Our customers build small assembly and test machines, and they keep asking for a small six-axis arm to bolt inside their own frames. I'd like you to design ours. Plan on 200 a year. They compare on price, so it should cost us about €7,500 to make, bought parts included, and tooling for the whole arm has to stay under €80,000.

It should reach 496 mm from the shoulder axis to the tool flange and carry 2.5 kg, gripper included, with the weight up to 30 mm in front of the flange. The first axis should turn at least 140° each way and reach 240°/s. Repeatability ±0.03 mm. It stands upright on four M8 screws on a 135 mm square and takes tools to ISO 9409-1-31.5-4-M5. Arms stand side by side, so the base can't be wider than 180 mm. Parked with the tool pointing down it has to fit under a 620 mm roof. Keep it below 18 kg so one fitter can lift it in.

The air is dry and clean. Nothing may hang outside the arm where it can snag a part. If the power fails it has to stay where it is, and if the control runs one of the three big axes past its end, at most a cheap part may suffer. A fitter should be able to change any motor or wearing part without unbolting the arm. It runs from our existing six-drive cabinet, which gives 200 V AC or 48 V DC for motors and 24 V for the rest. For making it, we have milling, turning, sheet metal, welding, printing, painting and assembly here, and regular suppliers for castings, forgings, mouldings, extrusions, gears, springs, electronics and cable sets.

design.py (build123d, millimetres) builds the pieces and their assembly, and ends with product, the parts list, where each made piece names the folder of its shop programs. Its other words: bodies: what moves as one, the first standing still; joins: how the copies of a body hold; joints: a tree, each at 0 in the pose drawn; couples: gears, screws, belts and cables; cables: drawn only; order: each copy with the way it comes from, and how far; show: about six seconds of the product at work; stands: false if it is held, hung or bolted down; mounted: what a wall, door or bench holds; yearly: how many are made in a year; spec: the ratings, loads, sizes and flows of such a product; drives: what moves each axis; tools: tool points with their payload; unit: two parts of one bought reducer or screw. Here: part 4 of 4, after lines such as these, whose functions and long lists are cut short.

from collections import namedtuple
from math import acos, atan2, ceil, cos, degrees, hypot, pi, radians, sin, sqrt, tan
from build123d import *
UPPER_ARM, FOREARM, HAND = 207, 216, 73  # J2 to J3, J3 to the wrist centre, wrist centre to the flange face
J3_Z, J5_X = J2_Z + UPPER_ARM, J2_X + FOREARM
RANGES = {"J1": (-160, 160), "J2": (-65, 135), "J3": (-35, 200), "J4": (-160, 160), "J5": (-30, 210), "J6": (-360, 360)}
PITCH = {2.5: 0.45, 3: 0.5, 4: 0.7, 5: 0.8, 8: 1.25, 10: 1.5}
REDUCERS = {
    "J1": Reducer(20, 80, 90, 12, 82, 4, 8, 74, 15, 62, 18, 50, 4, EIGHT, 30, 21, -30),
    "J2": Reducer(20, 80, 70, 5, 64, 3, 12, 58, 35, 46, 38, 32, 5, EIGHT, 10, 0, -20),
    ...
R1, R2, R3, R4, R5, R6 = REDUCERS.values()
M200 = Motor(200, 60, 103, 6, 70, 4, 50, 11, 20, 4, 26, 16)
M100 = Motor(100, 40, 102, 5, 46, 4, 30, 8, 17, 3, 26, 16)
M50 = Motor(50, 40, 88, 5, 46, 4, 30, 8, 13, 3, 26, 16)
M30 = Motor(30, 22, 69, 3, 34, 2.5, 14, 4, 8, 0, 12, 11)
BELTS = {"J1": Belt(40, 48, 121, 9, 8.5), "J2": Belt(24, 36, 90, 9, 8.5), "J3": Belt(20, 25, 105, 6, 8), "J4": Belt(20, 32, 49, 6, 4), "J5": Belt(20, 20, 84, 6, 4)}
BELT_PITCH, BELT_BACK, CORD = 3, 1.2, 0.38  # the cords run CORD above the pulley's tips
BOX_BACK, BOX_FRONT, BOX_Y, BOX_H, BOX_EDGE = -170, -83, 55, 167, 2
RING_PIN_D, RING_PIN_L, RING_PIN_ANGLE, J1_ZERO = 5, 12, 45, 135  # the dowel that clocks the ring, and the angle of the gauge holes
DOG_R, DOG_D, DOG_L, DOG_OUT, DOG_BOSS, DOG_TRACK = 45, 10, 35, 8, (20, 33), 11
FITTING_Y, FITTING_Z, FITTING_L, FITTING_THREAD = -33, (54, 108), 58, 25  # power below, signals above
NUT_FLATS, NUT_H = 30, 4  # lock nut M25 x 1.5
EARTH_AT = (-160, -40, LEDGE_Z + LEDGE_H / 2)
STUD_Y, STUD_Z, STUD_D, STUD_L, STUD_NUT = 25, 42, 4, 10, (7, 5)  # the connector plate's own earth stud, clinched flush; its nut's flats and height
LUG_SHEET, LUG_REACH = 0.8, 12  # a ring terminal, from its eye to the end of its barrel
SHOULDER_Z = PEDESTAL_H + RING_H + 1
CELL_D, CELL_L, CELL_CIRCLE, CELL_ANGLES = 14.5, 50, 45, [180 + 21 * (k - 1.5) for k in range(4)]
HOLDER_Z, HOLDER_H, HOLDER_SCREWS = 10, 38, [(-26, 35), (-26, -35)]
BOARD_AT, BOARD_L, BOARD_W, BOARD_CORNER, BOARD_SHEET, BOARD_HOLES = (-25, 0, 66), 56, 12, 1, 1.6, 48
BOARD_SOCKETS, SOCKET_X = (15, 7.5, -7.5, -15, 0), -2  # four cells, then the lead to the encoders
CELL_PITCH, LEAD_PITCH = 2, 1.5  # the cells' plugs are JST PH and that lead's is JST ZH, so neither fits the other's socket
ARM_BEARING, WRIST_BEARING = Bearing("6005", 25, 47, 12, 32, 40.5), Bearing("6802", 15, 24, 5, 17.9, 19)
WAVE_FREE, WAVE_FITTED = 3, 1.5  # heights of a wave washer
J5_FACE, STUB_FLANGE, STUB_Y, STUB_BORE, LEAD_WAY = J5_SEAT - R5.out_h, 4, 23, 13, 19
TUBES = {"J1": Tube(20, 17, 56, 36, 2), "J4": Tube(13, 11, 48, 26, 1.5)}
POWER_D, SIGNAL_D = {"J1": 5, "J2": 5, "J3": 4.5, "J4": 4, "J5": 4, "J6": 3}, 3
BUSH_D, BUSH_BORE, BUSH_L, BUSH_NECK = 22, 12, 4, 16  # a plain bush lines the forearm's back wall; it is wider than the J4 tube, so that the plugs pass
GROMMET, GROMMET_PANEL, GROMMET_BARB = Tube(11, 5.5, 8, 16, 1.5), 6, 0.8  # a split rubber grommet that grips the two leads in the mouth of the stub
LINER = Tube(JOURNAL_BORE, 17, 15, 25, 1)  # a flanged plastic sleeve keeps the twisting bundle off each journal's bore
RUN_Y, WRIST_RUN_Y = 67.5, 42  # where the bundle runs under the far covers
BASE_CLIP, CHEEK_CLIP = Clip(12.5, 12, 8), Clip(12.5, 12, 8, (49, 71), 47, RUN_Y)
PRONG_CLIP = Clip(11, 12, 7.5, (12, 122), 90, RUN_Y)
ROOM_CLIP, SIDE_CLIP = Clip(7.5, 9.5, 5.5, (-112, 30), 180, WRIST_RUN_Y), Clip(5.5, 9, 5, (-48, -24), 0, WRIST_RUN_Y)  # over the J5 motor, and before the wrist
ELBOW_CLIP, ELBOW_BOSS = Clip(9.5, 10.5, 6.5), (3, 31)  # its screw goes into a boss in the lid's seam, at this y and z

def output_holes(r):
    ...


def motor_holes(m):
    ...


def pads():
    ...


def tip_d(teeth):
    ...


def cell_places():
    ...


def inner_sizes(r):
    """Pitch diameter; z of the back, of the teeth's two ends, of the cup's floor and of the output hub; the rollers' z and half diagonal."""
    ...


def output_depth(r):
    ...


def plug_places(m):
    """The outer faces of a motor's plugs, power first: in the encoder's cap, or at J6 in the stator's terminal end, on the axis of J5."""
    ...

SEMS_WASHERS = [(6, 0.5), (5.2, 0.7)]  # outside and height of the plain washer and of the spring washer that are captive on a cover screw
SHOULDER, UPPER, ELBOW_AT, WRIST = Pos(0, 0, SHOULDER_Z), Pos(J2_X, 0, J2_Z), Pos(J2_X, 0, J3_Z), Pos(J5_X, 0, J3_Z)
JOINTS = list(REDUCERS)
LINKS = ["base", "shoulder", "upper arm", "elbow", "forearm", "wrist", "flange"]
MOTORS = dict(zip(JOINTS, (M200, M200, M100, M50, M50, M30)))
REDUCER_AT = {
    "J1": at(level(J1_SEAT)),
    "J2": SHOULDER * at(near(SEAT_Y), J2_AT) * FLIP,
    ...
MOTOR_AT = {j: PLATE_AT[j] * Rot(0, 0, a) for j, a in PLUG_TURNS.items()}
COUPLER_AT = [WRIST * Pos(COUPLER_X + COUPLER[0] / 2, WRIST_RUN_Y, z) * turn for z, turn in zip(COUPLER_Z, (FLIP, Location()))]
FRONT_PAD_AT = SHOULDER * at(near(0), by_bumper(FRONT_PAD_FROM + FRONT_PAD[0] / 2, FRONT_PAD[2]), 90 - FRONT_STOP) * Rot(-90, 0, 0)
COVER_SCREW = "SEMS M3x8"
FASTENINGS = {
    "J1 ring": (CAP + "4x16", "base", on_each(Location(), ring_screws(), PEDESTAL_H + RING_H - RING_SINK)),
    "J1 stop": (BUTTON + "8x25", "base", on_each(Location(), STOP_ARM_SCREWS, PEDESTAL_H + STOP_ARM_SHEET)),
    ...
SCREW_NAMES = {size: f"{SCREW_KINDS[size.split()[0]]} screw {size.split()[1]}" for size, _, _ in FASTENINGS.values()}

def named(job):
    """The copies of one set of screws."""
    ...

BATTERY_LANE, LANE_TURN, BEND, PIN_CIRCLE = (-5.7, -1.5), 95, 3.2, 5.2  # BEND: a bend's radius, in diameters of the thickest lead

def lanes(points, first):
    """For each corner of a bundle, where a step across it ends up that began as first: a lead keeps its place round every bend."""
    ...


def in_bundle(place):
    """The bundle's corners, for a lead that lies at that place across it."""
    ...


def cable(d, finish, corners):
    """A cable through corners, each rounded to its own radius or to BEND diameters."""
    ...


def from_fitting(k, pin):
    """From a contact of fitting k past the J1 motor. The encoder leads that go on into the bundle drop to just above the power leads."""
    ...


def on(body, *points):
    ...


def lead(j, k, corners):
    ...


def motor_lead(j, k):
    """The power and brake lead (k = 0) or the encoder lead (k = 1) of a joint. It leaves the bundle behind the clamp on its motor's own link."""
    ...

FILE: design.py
def wrist_lead(k):
    """A lead of the J6 motor, plugged in through the far cheek once the wrist is in: out through the grommet, and once loosely round J5 to its clip.
    The turn winds up as the wrist rises."""
    clip_x, clip_z = SIDE_CLIP.at
    coil = [(0, -19), (-23, -19), (-23, 9), (-8, 21), (11, 19), (21, 5), (18, -12), (5, clip_z), (clip_x - 10, clip_z)]
    middle = [(0, STUB_Y - 3, 0), (0, WRIST_RUN_Y - 6.5, 0), *[(x, WRIST_RUN_Y, z) for x, z in coil]]
    steps = lanes(middle, ((0.5 - k) * SIGNAL_D, 0, 0))
    corners = [("wrist" if n < 5 else "forearm", WRIST.position + Vector(p) + step) for n, (p, step) in enumerate(zip(middle, steps))]
    plug, coupler = (MOTOR_AT["J6"] * Pos(*plug_places(M30)[k])).position, COUPLER_AT[k].position
    return lead("J6", k, on("wrist", plug, plug + (0, 2, 0)) + corners + on("forearm", coupler + (8, 0, 0), coupler))


POLES = {1: "red plastic", -1: "black plastic"}


def board_socket(k):
    return Vector(BOARD_AT[0] + SOCKET_X, BOARD_SOCKETS[k], SHOULDER_Z + BOARD_AT[2] + BOARD_SHEET)


def cell_lead(k, pole):
    top, socket = Vector(*cell_places()[k], SHOULDER_Z + HOLDER_Z + 2 + CELL_L) + (0, pole, 0), board_socket(k) + (0, pole * CELL_PITCH / 2, 0)
    arch = socket.Z + 12
    return cable(1, POLES[pole], [("shoulder", p) for p in (top, (top.X, top.Y, arch), (socket.X, socket.Y, arch), socket)])


def battery_lead(pole):
    socket, (entry, foot, *_) = board_socket(4), in_bundle(BATTERY_LANE)
    down = [socket, socket + (0, 0, 15), (-20, -41, socket.Z + 15), (-33, -41, socket.Z - 22), (-33, -41, SHOULDER_Z + 28), (-18, -22, SHOULDER_Z + 9), (foot.X, foot.Y, SHOULDER_Z + 9)]
    way = on("shoulder", *down) + [("base", p, BEND * POWER_D["J2"]) for p in (foot, entry)] + from_fitting(1, 6)[::-1]
    apart = [(0, LEAD_PITCH / 2, 0)] * 2 + [(0.3, 0.4, 0.4)] * (len(way) - 4) + [(0, 0.4, 0.4)] * 2
    return cable(1, POLES[pole], [(body, Vector(p) + Vector(shift) * pole, *r) for (body, p, *r), shift in zip(way, apart)])


def earth_lead():
    x, y, z = EARTH_AT
    way = [(-152, FITTING_Y, FITTING_Z[0]), (-152, -10, FITTING_Z[0] + 14), (x - 3, -10, 100), (x - 2, -10, z), (x - 2, y + LUG_REACH, z)]
    return cable(2.5, "yellow plastic", from_fitting(0, 6)[:1] + on("base", *way))


def plate_earth_lead():
    way = [(-152, FITTING_Y, FITTING_Z[0]), (-152, -12, STUD_Z), (BOX_BACK + 2, 2, STUD_Z), (BOX_BACK + 2, STUD_Y - LUG_REACH, STUD_Z)]
    return cable(2.5, "yellow plastic", from_fitting(0, 6)[:1] + on("base", *way))


# ================================================================ product
def unit(j):
    return [f"{j} {part}-1" for part in ("circular spline", "flexspline", "wave generator", "crossed rollers", "lip seal")] + [f"{j} input bearing-{n}" for n in (1, 2) if j in BELTS]


def motor(j):
    """A joint's stator, rotor, brake, encoder and plugs. The plugs belong to the leads, which are drawn in one by one, large plugs first and round ones last"""
    m = MOTORS[j]
    n = [other for other in JOINTS if MOTORS[other] is m].index(j)
    return [f"{m.watts} W {part}-{n + 1}" for part in ("stator", "rotor", "brake", "encoder", "plug", "encoder plug")]


PLATES = dict(zip(BELTS, ("J1 motor plate-1", "J2 motor plate-1", "Small motor plate-1", "Small motor plate-2", "Small motor plate-3")))
SMALL = dict(zip(BELTS, ("Pulley 40-1", "Pulley 24-1", "Pulley 20-1", "Pulley 20-2", "Pulley 20-3")))
LARGE = {j: f"{j} pulley-1" for j in BELTS}
COUPLERS = ["J6 power connector-1", "J6 encoder connector-1"]
REDUCER_GRAMS = dict(zip(JOINTS, (980, 640, 400, 430, 200, 180)))
MOTOR_GRAMS = {M200: 1150, M100: 620, M50: 470, M30: 150}
RATINGS = dict(zip(JOINTS, ((24, 51, 270), (34, 74, 202.5), (15, 29, 270), (3.7, 12, 324), (3.2, 7, 324), (2, 6, 324))))  # N m rated and peak (the gear's; at J6 what the motor gives through it), degrees a second
AXES = dict(zip(JOINTS, ((0, 0, 1), (0, 1, 0), (0, -1, 0), (1, 0, 0), (0, -1, 0), (0, 0, -1))))
WHITE = "#e6e6e3 paint"


def made(folder, material, finish, **more):
    return {"folder": folder, "material": material, "finish": finish, **more}


def bought(name, finish, material, grams, **more):
    return {"bought": name, "finish": finish, "material": material, "grams": grams, **more}


def female(d, points, start, end):
    return [{"male": False, "d": d, "pitch": PITCH[d], "from": [*p, start], "to": [*p, end]} for p in points]


def reducer_pieces(j):
    r, grams = REDUCERS[j], REDUCER_GRAMS[j]
    drive = "hub input" if r is R6 else f"keyed {'hollow' if r.bore_d else 'solid'} input shaft on two sealed ball bearings"
    name = f"strain wave reducer unit, size {r.size} {'long cup' if r is R2 else 'flat'}, {r.ratio}:1, {drive}, with crossed roller bearing and lip seal"
    bearings = {} if r is R6 else {f"{j} input bearing": bought(name, "chrome", "steel", round(r.shaft_d / 4 + 2))}
    motor_screws = {"threads": female(M30.screw, motor_holes(M30), -r.flange_h, 4 - r.flange_h)} if r is R6 else {}
    return {
        f"{j} circular spline": bought(name, "blackened steel", "steel", round(0.53 * grams), **motor_screws),
        f"{j} flexspline": bought(name, "steel", "steel", round(0.29 * grams), threads=female(r.out_screw, output_holes(r), r.out_h - (r is R6), r.out_h - output_depth(r))),
        f"{j} wave generator": bought(name, "steel", "steel", round(0.14 * grams)),
        f"{j} crossed rollers": bought(name, "chrome", "steel", round(0.04 * r.out_d * inner_sizes(r)[-1] ** 2, 1)),
        f"{j} lip seal": bought(name, "black rubber", "rubber NBR", 1),
        **bearings,
    }


def motor_pieces(m):
    kind = "brushless servomotor 48 V" if m is M30 else "AC servomotor 200 V"
    name, grams = f"{kind} {m.watts} W, {m.frame} frame, with 24 V brake, 17 bit multi-turn encoder, a square power socket and a round encoder socket", MOTOR_GRAMS[m]
    parts = [("stator", "black paint", "steel", 0.55), ("rotor", "steel", "steel", 0.15), ("brake", "dark grey paint", "steel", 0.24), ("encoder", "red plastic", "PBT-GF30", 0.05)]
    plugs = [("plug", "latched square power plug, 6 poles, 50 V 3 A", "orange plastic"), ("encoder plug", "latched round encoder plug, 7 poles, 50 V 1 A", "green plastic")]
    return {
        **{f"{m.watts} W {part}": bought(name, finish, material, round(share * grams, 1)) for part, finish, material, share in parts},
        **{f"{m.watts} W {part}": bought(own if m is M30 else name, finish, "PA6", round(0.005 * grams, 1)) for part, own, finish in plugs},  # J6's go on after the motor is in
    }


def stock_pulley(m, belt, grams):
    reach = {"male": False, "d": 3, "pitch": 0.5, "from": [0, tip_d(belt.small) / 2, 0], "to": [0, m.shaft_d / 2 - 0.3, 0]}
    return bought(f"flanged timing pulley {belt.small} teeth HTD 3M-{belt.width}, hubless, bore {m.shaft_d} H7 with keyway and set screw thread", "aluminium", "aluminium", grams, threads=[reach])


def fitting(insert):
    thread = {"male": True, "d": FITTING_THREAD, "pitch": 1.5, "from": [0, 0, 0], "to": [0, 0, -10]}
    return bought(f"round metal connector, {insert}, M25 x 1.5 panel thread with a flat", "nickel", "brass", 95, threads=[thread])


def bodies():
    held = {
        "base": ["Base-1"],
        "shoulder": ["Shoulder-1", "J1 cable tube-1", "Cheek cover-1", "Cheek cover-2", "Cheek strip-1", "Cheek strip-2", "Hood-1", "Battery holder-1", "Battery board-1",
                     *[f"Lithium cell-{k + 1}" for k in range(len(CELL_ANGLES))], "Journal-1", "Journal liner-1", "Arm bearing inner-1", "Main cable clip-2", "J1 stop pin-1", "J2 back pad-1", "J2 back pad-2", "J2 front pad-1"],
        "upper arm": ["Upper arm-1", "Arm cover-1", "Arm cover-2", "Arm bearing outer-1", "Arm wave washer-1", "Journal-2", "Journal liner-2", "Arm bearing inner-2", "Arm cable clip-1", "J3 stop sleeve-1"],
        "elbow": ["Elbow-1", "Elbow lid-1", "Window cover-1", "Arm bearing outer-2", "Arm wave washer-2", "Elbow cable clip-1"],
        "forearm": ["Forearm-1", "J4 cable tube-1", "Forearm cover-1", "Forearm cover-2", "Side support-1", "Wrist bearing outer-1", "Wrist wave washer-1", "Cable bush-1", "Forearm cable clip-1", "Wrist cable clip-1", *COUPLERS],
        "wrist": ["Wrist-1", "Wrist stub-1", "Wrist grommet-1", "Wrist bearing inner-1"],
        "flange": ["Tool flange-1"],
    }
    for j, on, moves in zip(JOINTS, LINKS, LINKS[1:]):
        spline, flexspline, generator, *rest = unit(j)
        stator, rotor, *parts = motor(j)
        held[moves if j == "J4" else on] += [spline, *rest[:3]]  # J4's unit is held by its hub, and its flange turns
        held[on if j == "J4" else moves] += [flexspline, *rest[3:]]
        held[on] += [stator, *parts]
        if j in BELTS:
            held[on] += [PLATES[j], f"{j} belt-1"]
            held[f"{j} input"], held[f"{j} motor"] = [generator, LARGE[j]], [rotor, SMALL[j]]
        else:
            held[f"{j} input"] = [generator, rotor]
    for job, (_, body, _) in FASTENINGS.items():
        held[body] += named(job)
    return held


def hinge(name, on, moves, frame, axis, **more):
    return {"name": name, "type": "hinge", "on": on, "moves": moves, "at": [round(v, 3) for v in frame.position], "axis": axis, **more}


def outward(frame):
    return [round(v, 4) + 0.0 for v in Plane(frame).z_dir]


def put(names, way, travel, **more):
    return {"put": [names] if isinstance(names, str) else names, "from": way, "travel": travel, **more}


def fasten(*jobs):
    """Each screw goes in along its own axis; those that point the same way go in one step."""
    steps = {}
    for job in jobs:
        for name, frame in zip(named(job), FASTENINGS[job][2]):
            steps.setdefault((job, *outward(frame)), []).append(name)
    return [put(names, list(way), float(FASTENINGS[job][0].split()[1].split("x")[1]) + 8) for (job, *way), names in steps.items()]


def back(way):
    return [-v + 0.0 for v in way]


def motor_group(j):
    """J4's pulley ends up behind a wall, so its belt is hung on it beforehand, and slides onto the reducer's pulley as the motor goes in."""
    shaft = outward(MOTOR_AT[j])
    steps = [{"put": motor(j)}, put(PLATES[j], shaft, 25), *fasten(f"{j} motor"), put(SMALL[j], shaft, 20), *fasten(f"{j} small pulley")]
    return {"group": f"{j} motor", "steps": steps + [belt_step(j)] * (j == "J4")}


def large_pulley(j):
    way = outward(REDUCER_AT[j])
    return [put(LARGE[j], way if REDUCERS[j].shaft_end > 0 else back(way), 20), *fasten(f"{j} large pulley")]


def belt_step(j):
    """The belt is hung slack on the motor's flanged pulley and slid onto the reducer's, which has no flanges. It is tensioned before the plate's screws are torqued"""
    return {"put": [f"{j} belt-1"], "in_place": "wound"}


UP, DOWN, NEAR, FAR, FRONT, BACK = [0, 0, 1], [0, 0, -1], [0, -1, 0], [0, 1, 0], [1, 0, 0], [-1, 0, 0]


def forked_joint(j, n):
    """J2 and J3: the reducer from the near side, its output screws through the far side, then the journal with its bearing, then the motor."""
    return [
        {"group": f"{j} gear", "steps": [{"put": unit(j)}, *large_pulley(j)]}, put(f"@{j} gear", NEAR, 60), *fasten(f"{j} flange", f"{j} output"),
        {"group": f"{j} support", "steps": [{"put": [f"Journal-{n}"]}, put([f"Arm bearing inner-{n}", f"Arm bearing outer-{n}"], NEAR, 20), put(f"Journal liner-{n}", NEAR, 20)]},
        put(f"Arm wave washer-{n}", FAR, 40), put(f"@{j} support", FAR, 40), *fasten(f"{j} journal"),
        motor_group(j), put(f"@{j} motor", NEAR, 125), *fasten(f"{j} plate"), belt_step(j),
    ]


ORDER = [
    {"put": ["Base-1"]},
    {"group": "J1 gear", "steps": [{"put": unit("J1")}, put("J1 ring-1", UP, 30), *fasten("J1 flange"), *large_pulley("J1")]},
    put("Ring dowel-1", UP, 12), put("@J1 gear", UP, 60), *fasten("J1 ring"),
    motor_group("J1"), put("@J1 motor", BACK, 115), *fasten("J1 plate rear"), put("J1 nut bar-1", DOWN, 20), *fasten("J1 plate front"), belt_step("J1"), *fasten("box blanks"),
    put("J1 cable tube-1", UP, 70),
    {"group": "shoulder", "steps": [{"put": ["Shoulder-1"]}, put("J1 stop pin-1", DOWN, 25), put(["J2 back pad-1", "J2 back pad-2"], UP, 10), put("J2 front pad-1", outward(FRONT_PAD_AT), 20), put(["Cheek strip-1", "Cheek strip-2"], FRONT, 20), *fasten("strips")]},
    put("@shoulder", UP, 25), *fasten("J1 output"), put("J1 stop arm-1", BACK, 30), *fasten("J1 stop"),
    put("Battery holder-1", UP, 90), *fasten("holder"),
    put("Upper arm-1", UP, 100), *forked_joint("J2", 1), *fasten("prong blanks", "J3 stop"), put("J3 stop sleeve-1", NEAR, 15),
    put("Elbow-1", UP, 110), *forked_joint("J3", 2),
    {"group": "forearm", "steps": [{"put": ["Forearm-1"]}, put("Cable bush-1", BACK, 12), put("J4 cable tube-1", BACK, 10), {"group": "J4 gear", "steps": [{"put": unit("J4")}, *large_pulley("J4")]}, put("@J4 gear", BACK, 55), *fasten("J4 flange")]},
    put("@forearm", FRONT, 55), *fasten("J4 output"),
    motor_group("J4"), put("@J4 motor", BACK, 85), *fasten("J4 plate"), put("Window cover-1", DOWN, 6), *fasten("window"),
    {"group": "wrist", "steps": [
        {"put": ["Wrist-1"]},
        {"group": "J6 drive", "steps": [{"put": unit("J6")}, put(motor("J6")[:4], UP, 15), *fasten("J6 motor")]},
        put("@J6 drive", DOWN, 95), *fasten("J6 flange"), put("Tool flange-1", DOWN, 10), *fasten("J6 output", "wrist blank"),
    ]},
    put("@wrist", FRONT, 70),
    {"group": "J5 gear", "steps": [{"put": unit("J5")}, *large_pulley("J5")]}, put("@J5 gear", NEAR, 40), *fasten("J5 flange"),
    put(motor("J6")[4:], FAR, 40), put("Wrist stub-1", FAR, 35), *fasten("J5 output"), put(["Wrist bearing inner-1", "Wrist bearing outer-1"], FAR, 25),
    {"group": "side support", "steps": [{"put": ["Side support-1"]}, put("Wrist wave washer-1", NEAR, 12)]},
    put("@side support", FAR, 30), *fasten("side support"), put("Wrist grommet-1", FAR, 30),
    motor_group("J5"), put("@J5 motor", NEAR, 100), *fasten("J5 plate"), belt_step("J5"),
    put(["Main cable clip-2", "Arm cable clip-1", "Forearm cable clip-1", "Wrist cable clip-1", *COUPLERS], FAR, 20), put("Elbow cable clip-1", BACK, 20), put("Main cable clip-1", DOWN, 45),
    *fasten("wrist clip", "forearm clip", "elbow clip", "upper arm clip", "shoulder clip", "base clip"),
    put("Battery board-1", UP, 20), *fasten("board"), put([f"Lithium cell-{k + 1}" for k in range(len(CELL_ANGLES))], UP, 60),
    put("Earth lug-1", BACK, 20), *fasten("earth"),
    put("Bottom plate-1", DOWN, 10), *fasten("bottom plate"),
    {"group": "connectors", "steps": [
        {"put": ["Connector plate-1"]}, put("Earth stud-1", BACK, 15), put(["Power fitting-1", "Signal fitting-1"], BACK, 15), put(["Lock nut-1", "Lock nut-2"], FRONT, 15),
        put("Earth lug-2", FRONT, 15), put("Earth nut-1", FRONT, 15),
    ]},
    put("@connectors", BACK, 20), *fasten("connector plate"),
    put("Hood-1", UP, 35), *fasten("hood"), put("Elbow lid-1", BACK, 30), *fasten("lid"),
    *[step for name in ("Cheek cover", "Arm cover", "Forearm cover") for n, way in ((1, NEAR), (2, FAR)) for step in (put(f"{name}-{n}", way, 20), *fasten(f"{name.lower()} {n}"))],
]

product = {
    "name": "Compact six-axis industrial robot arm",
    "yearly": 200,
    "pieces": {
        **{name: made(name.lower().replace(" ", "_"), "aluminium A356", WHITE) for name in ("Base", "Shoulder", "Upper arm", "Elbow", "Forearm")},  # the foundry tempers them to T6
        **{name: made(name.lower().replace(" ", "_"), "ABS", "#e6e6e3 plastic") for name in ("Cheek cover", "Arm cover", "Forearm cover", "Elbow lid")},
        "Hood": made("hood", "PA12", WHITE),
        "Wrist": made("wrist", "aluminium 6061-T6", WHITE),
        "Tool flange": made("tool_flange", "stainless steel 303", "stainless steel"),
        "J1 ring": made("j1_ring", "aluminium 6061-T6", "aluminium"),
        **{name: made(name.lower().replace(" ", "_"), "aluminium 7075-T6", "aluminium") for name in ("Journal", "Wrist stub", "Side support")},
        **{f"{j} cable tube": made(f"{j.lower()}_cable_tube", "acetal (POM)", "white plastic") for j in TUBES},
        **{f"{j} pulley": made(f"{j.lower()}_pulley", "aluminium 6061-T6", "aluminium") for j in BELTS},
        **{name: made(name.lower().replace(" ", "_"), "rubber NBR", "#d4d4d1 rubber") for name in pads()},
        **{name: made(name.lower().replace(" ", "_"), "mild steel S235", "zinc steel") for name in ("J1 motor plate", "J2 motor plate", "Small motor plate", "J1 nut bar", "J1 stop arm")},
        **{name: made(name.lower().replace(" ", "_"), "aluminium 5052-H32", WHITE) for name in ("Bottom plate", "Connector plate")},
        "Cheek strip": made("cheek_strip", "stainless steel 304", "stainless steel"),
        "Window cover": made("window_cover", "ABS", "black plastic"),
        "Battery holder": made("battery_holder", "PA12", "black plastic"),
        "Battery board": made("battery_board", "FR4", "green"),
        **{name: piece for j in JOINTS for name, piece in reducer_pieces(j).items()},
        **{name: piece for m in MOTOR_GRAMS for name, piece in motor_pieces(m).items()},
        "Pulley 40": stock_pulley(M200, BELTS["J1"], 27),
        "Pulley 24": stock_pulley(M200, BELTS["J2"], 8),
        "Pulley 20": stock_pulley(M50, BELTS["J5"], 4.5),
        **{f"{j} belt": bought(f"timing belt HTD {b.teeth * BELT_PITCH}-3M-{b.width}, glass cord", "black rubber", "rubber CR", round(b.teeth * b.width / 140, 1)) for j, b in BELTS.items()},
        **{f"{name} bearing {ring}": {"bought": f"BEARING {b.name}"} for name, b in (("Arm", ARM_BEARING), ("Wrist", WRIST_BEARING)) for ring in ("inner", "outer")},
        **{f"{name} wave washer": bought(f"wave spring washer for a {b.outside} mm bearing seat, bore {b.washer_bore}, {WAVE_FREE} high when free", "blackened steel", "spring steel", grams) for name, b, grams in (("Arm", ARM_BEARING, 1.6), ("Wrist", WRIST_BEARING, 0.6))},
        "Power fitting": fitting("26 pins with a leading earth, 250 V 8 A, key N"),
        "Signal fitting": fitting("32 sockets, 50 V 2 A, key Y"),  # another insert, gender and key: neither cable mates with the other's fitting
        "J6 power connector": bought("latched in-line connector, 6 poles, 50 V 3 A, key A", "black plastic", "PA6", 1),
        "J6 encoder connector": bought("latched in-line connector, 7 poles, 50 V 1 A, key B", "white plastic", "PA6", 1),
        "J1 stop pin": {"bought": f"ISO2338 {DOG_D}x{DOG_L}"},
        "Ring dowel": {"bought": f"ISO2338 {RING_PIN_D}x{RING_PIN_L}"},
        "Lock nut": bought("lock nut M25 x 1.5", "nickel", "brass", 10, threads=[{"male": False, "d": FITTING_THREAD, "pitch": 1.5, "from": [0, 0, 0], "to": [0, 0, NUT_H]}]),
        "Lithium cell": bought("lithium thionyl chloride primary cell ER14505 3.6 V 2.4 Ah with lead and keyed plug", "#5a3c96 plastic", "steel", 19),
        "Earth stud": {"bought": f"STUD M{STUD_D}x{STUD_L}"},
        "Earth nut": {"bought": f"ISO10511 M{STUD_D}"},
        "Earth lug": bought("ring terminal M4, 2.5 mm2", "tin", "copper", 1),
        **{f"{name} cable clip": bought(f"rubber-lined steel P-clip, closes to {clip.bore} mm", "black rubber", "steel", round(0.4 * clip.bore, 1)) for name, clip in (("Main", BASE_CLIP), ("Arm", PRONG_CLIP), ("Elbow", ELBOW_CLIP), ("Forearm", ROOM_CLIP), ("Wrist", SIDE_CLIP))},
        "Journal liner": bought(f"flanged plastic plain bush {LINER.bore} x {LINER.outside} x {LINER.length + LINER.flange_h}, flange {LINER.flange_d}", "grey plastic", "PA6", 1.3),
        "Wrist grommet": bought(f"split rubber grommet for a {GROMMET.outside} mm hole, bore {GROMMET.bore}", "black rubber", "rubber NBR", 1),
        "Cable bush": bought(f"flanged plastic plain bush {BUSH_BORE} x {BUSH_NECK}, flange {BUSH_D}", "grey plastic", "PA6", 1.5),
        **{name: {"bought": size, "finish": "stainless steel" if size[:7] == "ISO7380" else "blackened steel"} for size, name in SCREW_NAMES.items()},
        "Button screw M10x30": {"bought": "ISO7380 M10x30", "finish": "blackened steel"},  # the J3 stop: class 10.9
        SCREW_NAMES[COVER_SCREW]: bought("socket head sems screw M3 x 8, A2, with captive spring washer and 6 mm plain washer", "stainless steel", "stainless steel", 1,
                                         threads=[{"male": True, "d": 3, "pitch": PITCH[3], "from": [0, 0, 0], "to": [0, 0, sum(h for _, h in SEMS_WASHERS) - 8]}]),
    },
    "bodies": bodies(),
    "joins": [
        *[[f"{piece}-{n}", f"Journal-{n}", "press"] for piece in ("Arm bearing inner", "Journal liner") for n in (1, 2)],
        ["Wrist bearing inner-1", "Wrist stub-1", "press"],
        ["Wrist grommet-1", "Wrist stub-1", "snap"],
        *[[f"Lithium cell-{k + 1}", "Battery holder-1", "snap"] for k in range(len(CELL_ANGLES))],
        ["Ring dowel-1", "Base-1", "press"],
        ["Earth stud-1", "Connector plate-1", "press"],
        ["J1 stop pin-1", "Shoulder-1", "press"],
        *[[pad, "Shoulder-1", "glue"] for pad in ("J2 back pad-1", "J2 back pad-2", "J2 front pad-1")],
        ["J3 stop sleeve-1", *named("J3 stop"), "press"],
        ["J6 wave generator-1", motor("J6")[1], "glue"],  # the shaft's flat drives it, and retaining compound keeps it on
    ],
    "joints": [
        *[hinge(j, on, moves, REDUCER_AT[j], AXES[j], range=RANGES[j]) for j, on, moves in zip(JOINTS, LINKS, LINKS[1:])],
        *[hinge(f"{j} input", on, f"{j} input", REDUCER_AT[j], AXES[j]) for j, on in zip(JOINTS, LINKS)],
        *[hinge(f"{j} motor", on, f"{j} motor", MOTOR_AT[j], AXES[j]) for j, on in zip(BELTS, LINKS)],
    ],
    "couples": [
        *[{"follows": f"{j} input", "drive": j, "ratio": r.ratio + 1 if j == "J4" else -r.ratio, "between": [unit(j)[2], unit(j)[0 if j == "J4" else 1]], "unit": True} for j, r in REDUCERS.items()],
        *[{"follows": f"{j} motor", "drive": f"{j} input", "between": [SMALL[j], LARGE[j]], "belt": f"{j} belt-1"} for j in BELTS],
    ],
    "drives": [{"joint": j, "by": motor(j)[:2], "rated": rated, "peak": peak, "speed": speed, "brake": True} for j, (rated, peak, speed) in RATINGS.items()],
    "tools": [{"on": "Tool flange-1", "at": [J5_X, 0, J3_Z - HAND], "payload_kg": 2.5}],
    # The controller stands in its own cabinet (200 to 240 V, one phase), with the mains fuses, six drives that trip on overcurrent, the fused 24 V and 48 V supplies
    # and the two-channel stop circuit, which takes the drives' torque away and drops all brakes. Its two cables end at the fittings on the base.
    # Rails: motor phases, 200 V from drives 1 to 5, peak 4.5 A (J1, J2), 3 A (J3), 1.6 A (J4, J5); 48 V from drive 6, peak 1.8 A: power fitting, orange leads.
    #        Brakes, 24 V from the controller's brake outputs, 0.3 A each (J6 0.08 A): power fitting; two more cores of each orange lead, whose returns are crimped into one.
    #        Encoders, 5 V from each drive, 0.1 A each, with one RS-485 pair: signal fitting, green leads.
    #        Encoder back-up, 3.6 V from the four cells through the battery board, under 1 mA: red and black wires to the signal fitting, where they are bridged to two cores of each green lead.
    #        Protective earth: power fitting, yellow lead to the base's earthing screw; crimped to it, one core of each orange lead, to its motor and link. The castings screen the harness.
    #        A second yellow lead goes to the connector plate's own stud. The fittings' shells are bonded to their earth contacts; both base plates are left bare of paint under their screws and the lug.
    "cables": [*[motor_lead(j, k) for j in JOINTS for k in (0, 1)], *map(wrist_lead, (0, 1)), *[cell_lead(k, pole) for k in range(len(CELL_ANGLES)) for pole in POLES], *map(battery_lead, POLES), earth_lead(), plate_earth_lead()],
    "order": ORDER,
    "show": [
        {"move": {"J1": -70, "J2": 50, "J3": 5, "J5": 45, "J6": -90}, "seconds": 1.2},
        {"move": {"J2": 72, "J3": 12, "J5": 60}, "seconds": 0.6},
        {"move": {"J1": 0, "J2": -25, "J3": 20, "J4": 90, "J5": 120, "J6": 90}, "seconds": 1.3},
        {"move": {"J1": 95, "J2": 50, "J3": 5, "J4": 0, "J5": 45, "J6": 270}, "seconds": 1.3},
        {"move": {"J2": 72, "J3": 12, "J5": 60}, "seconds": 0.6},
        {"move": {j: 0 for j in JOINTS}, "seconds": 1.3},
    ],
    "stands": False,  # it is bolted down by four M8 screws
    "mounted": ["Base-1"],
    "spec": {"grams": 15000, "volts": 200, "mates": [["Base-1", "holes 135"], ["Tool flange-1", "PCD 31.5"]]},
}
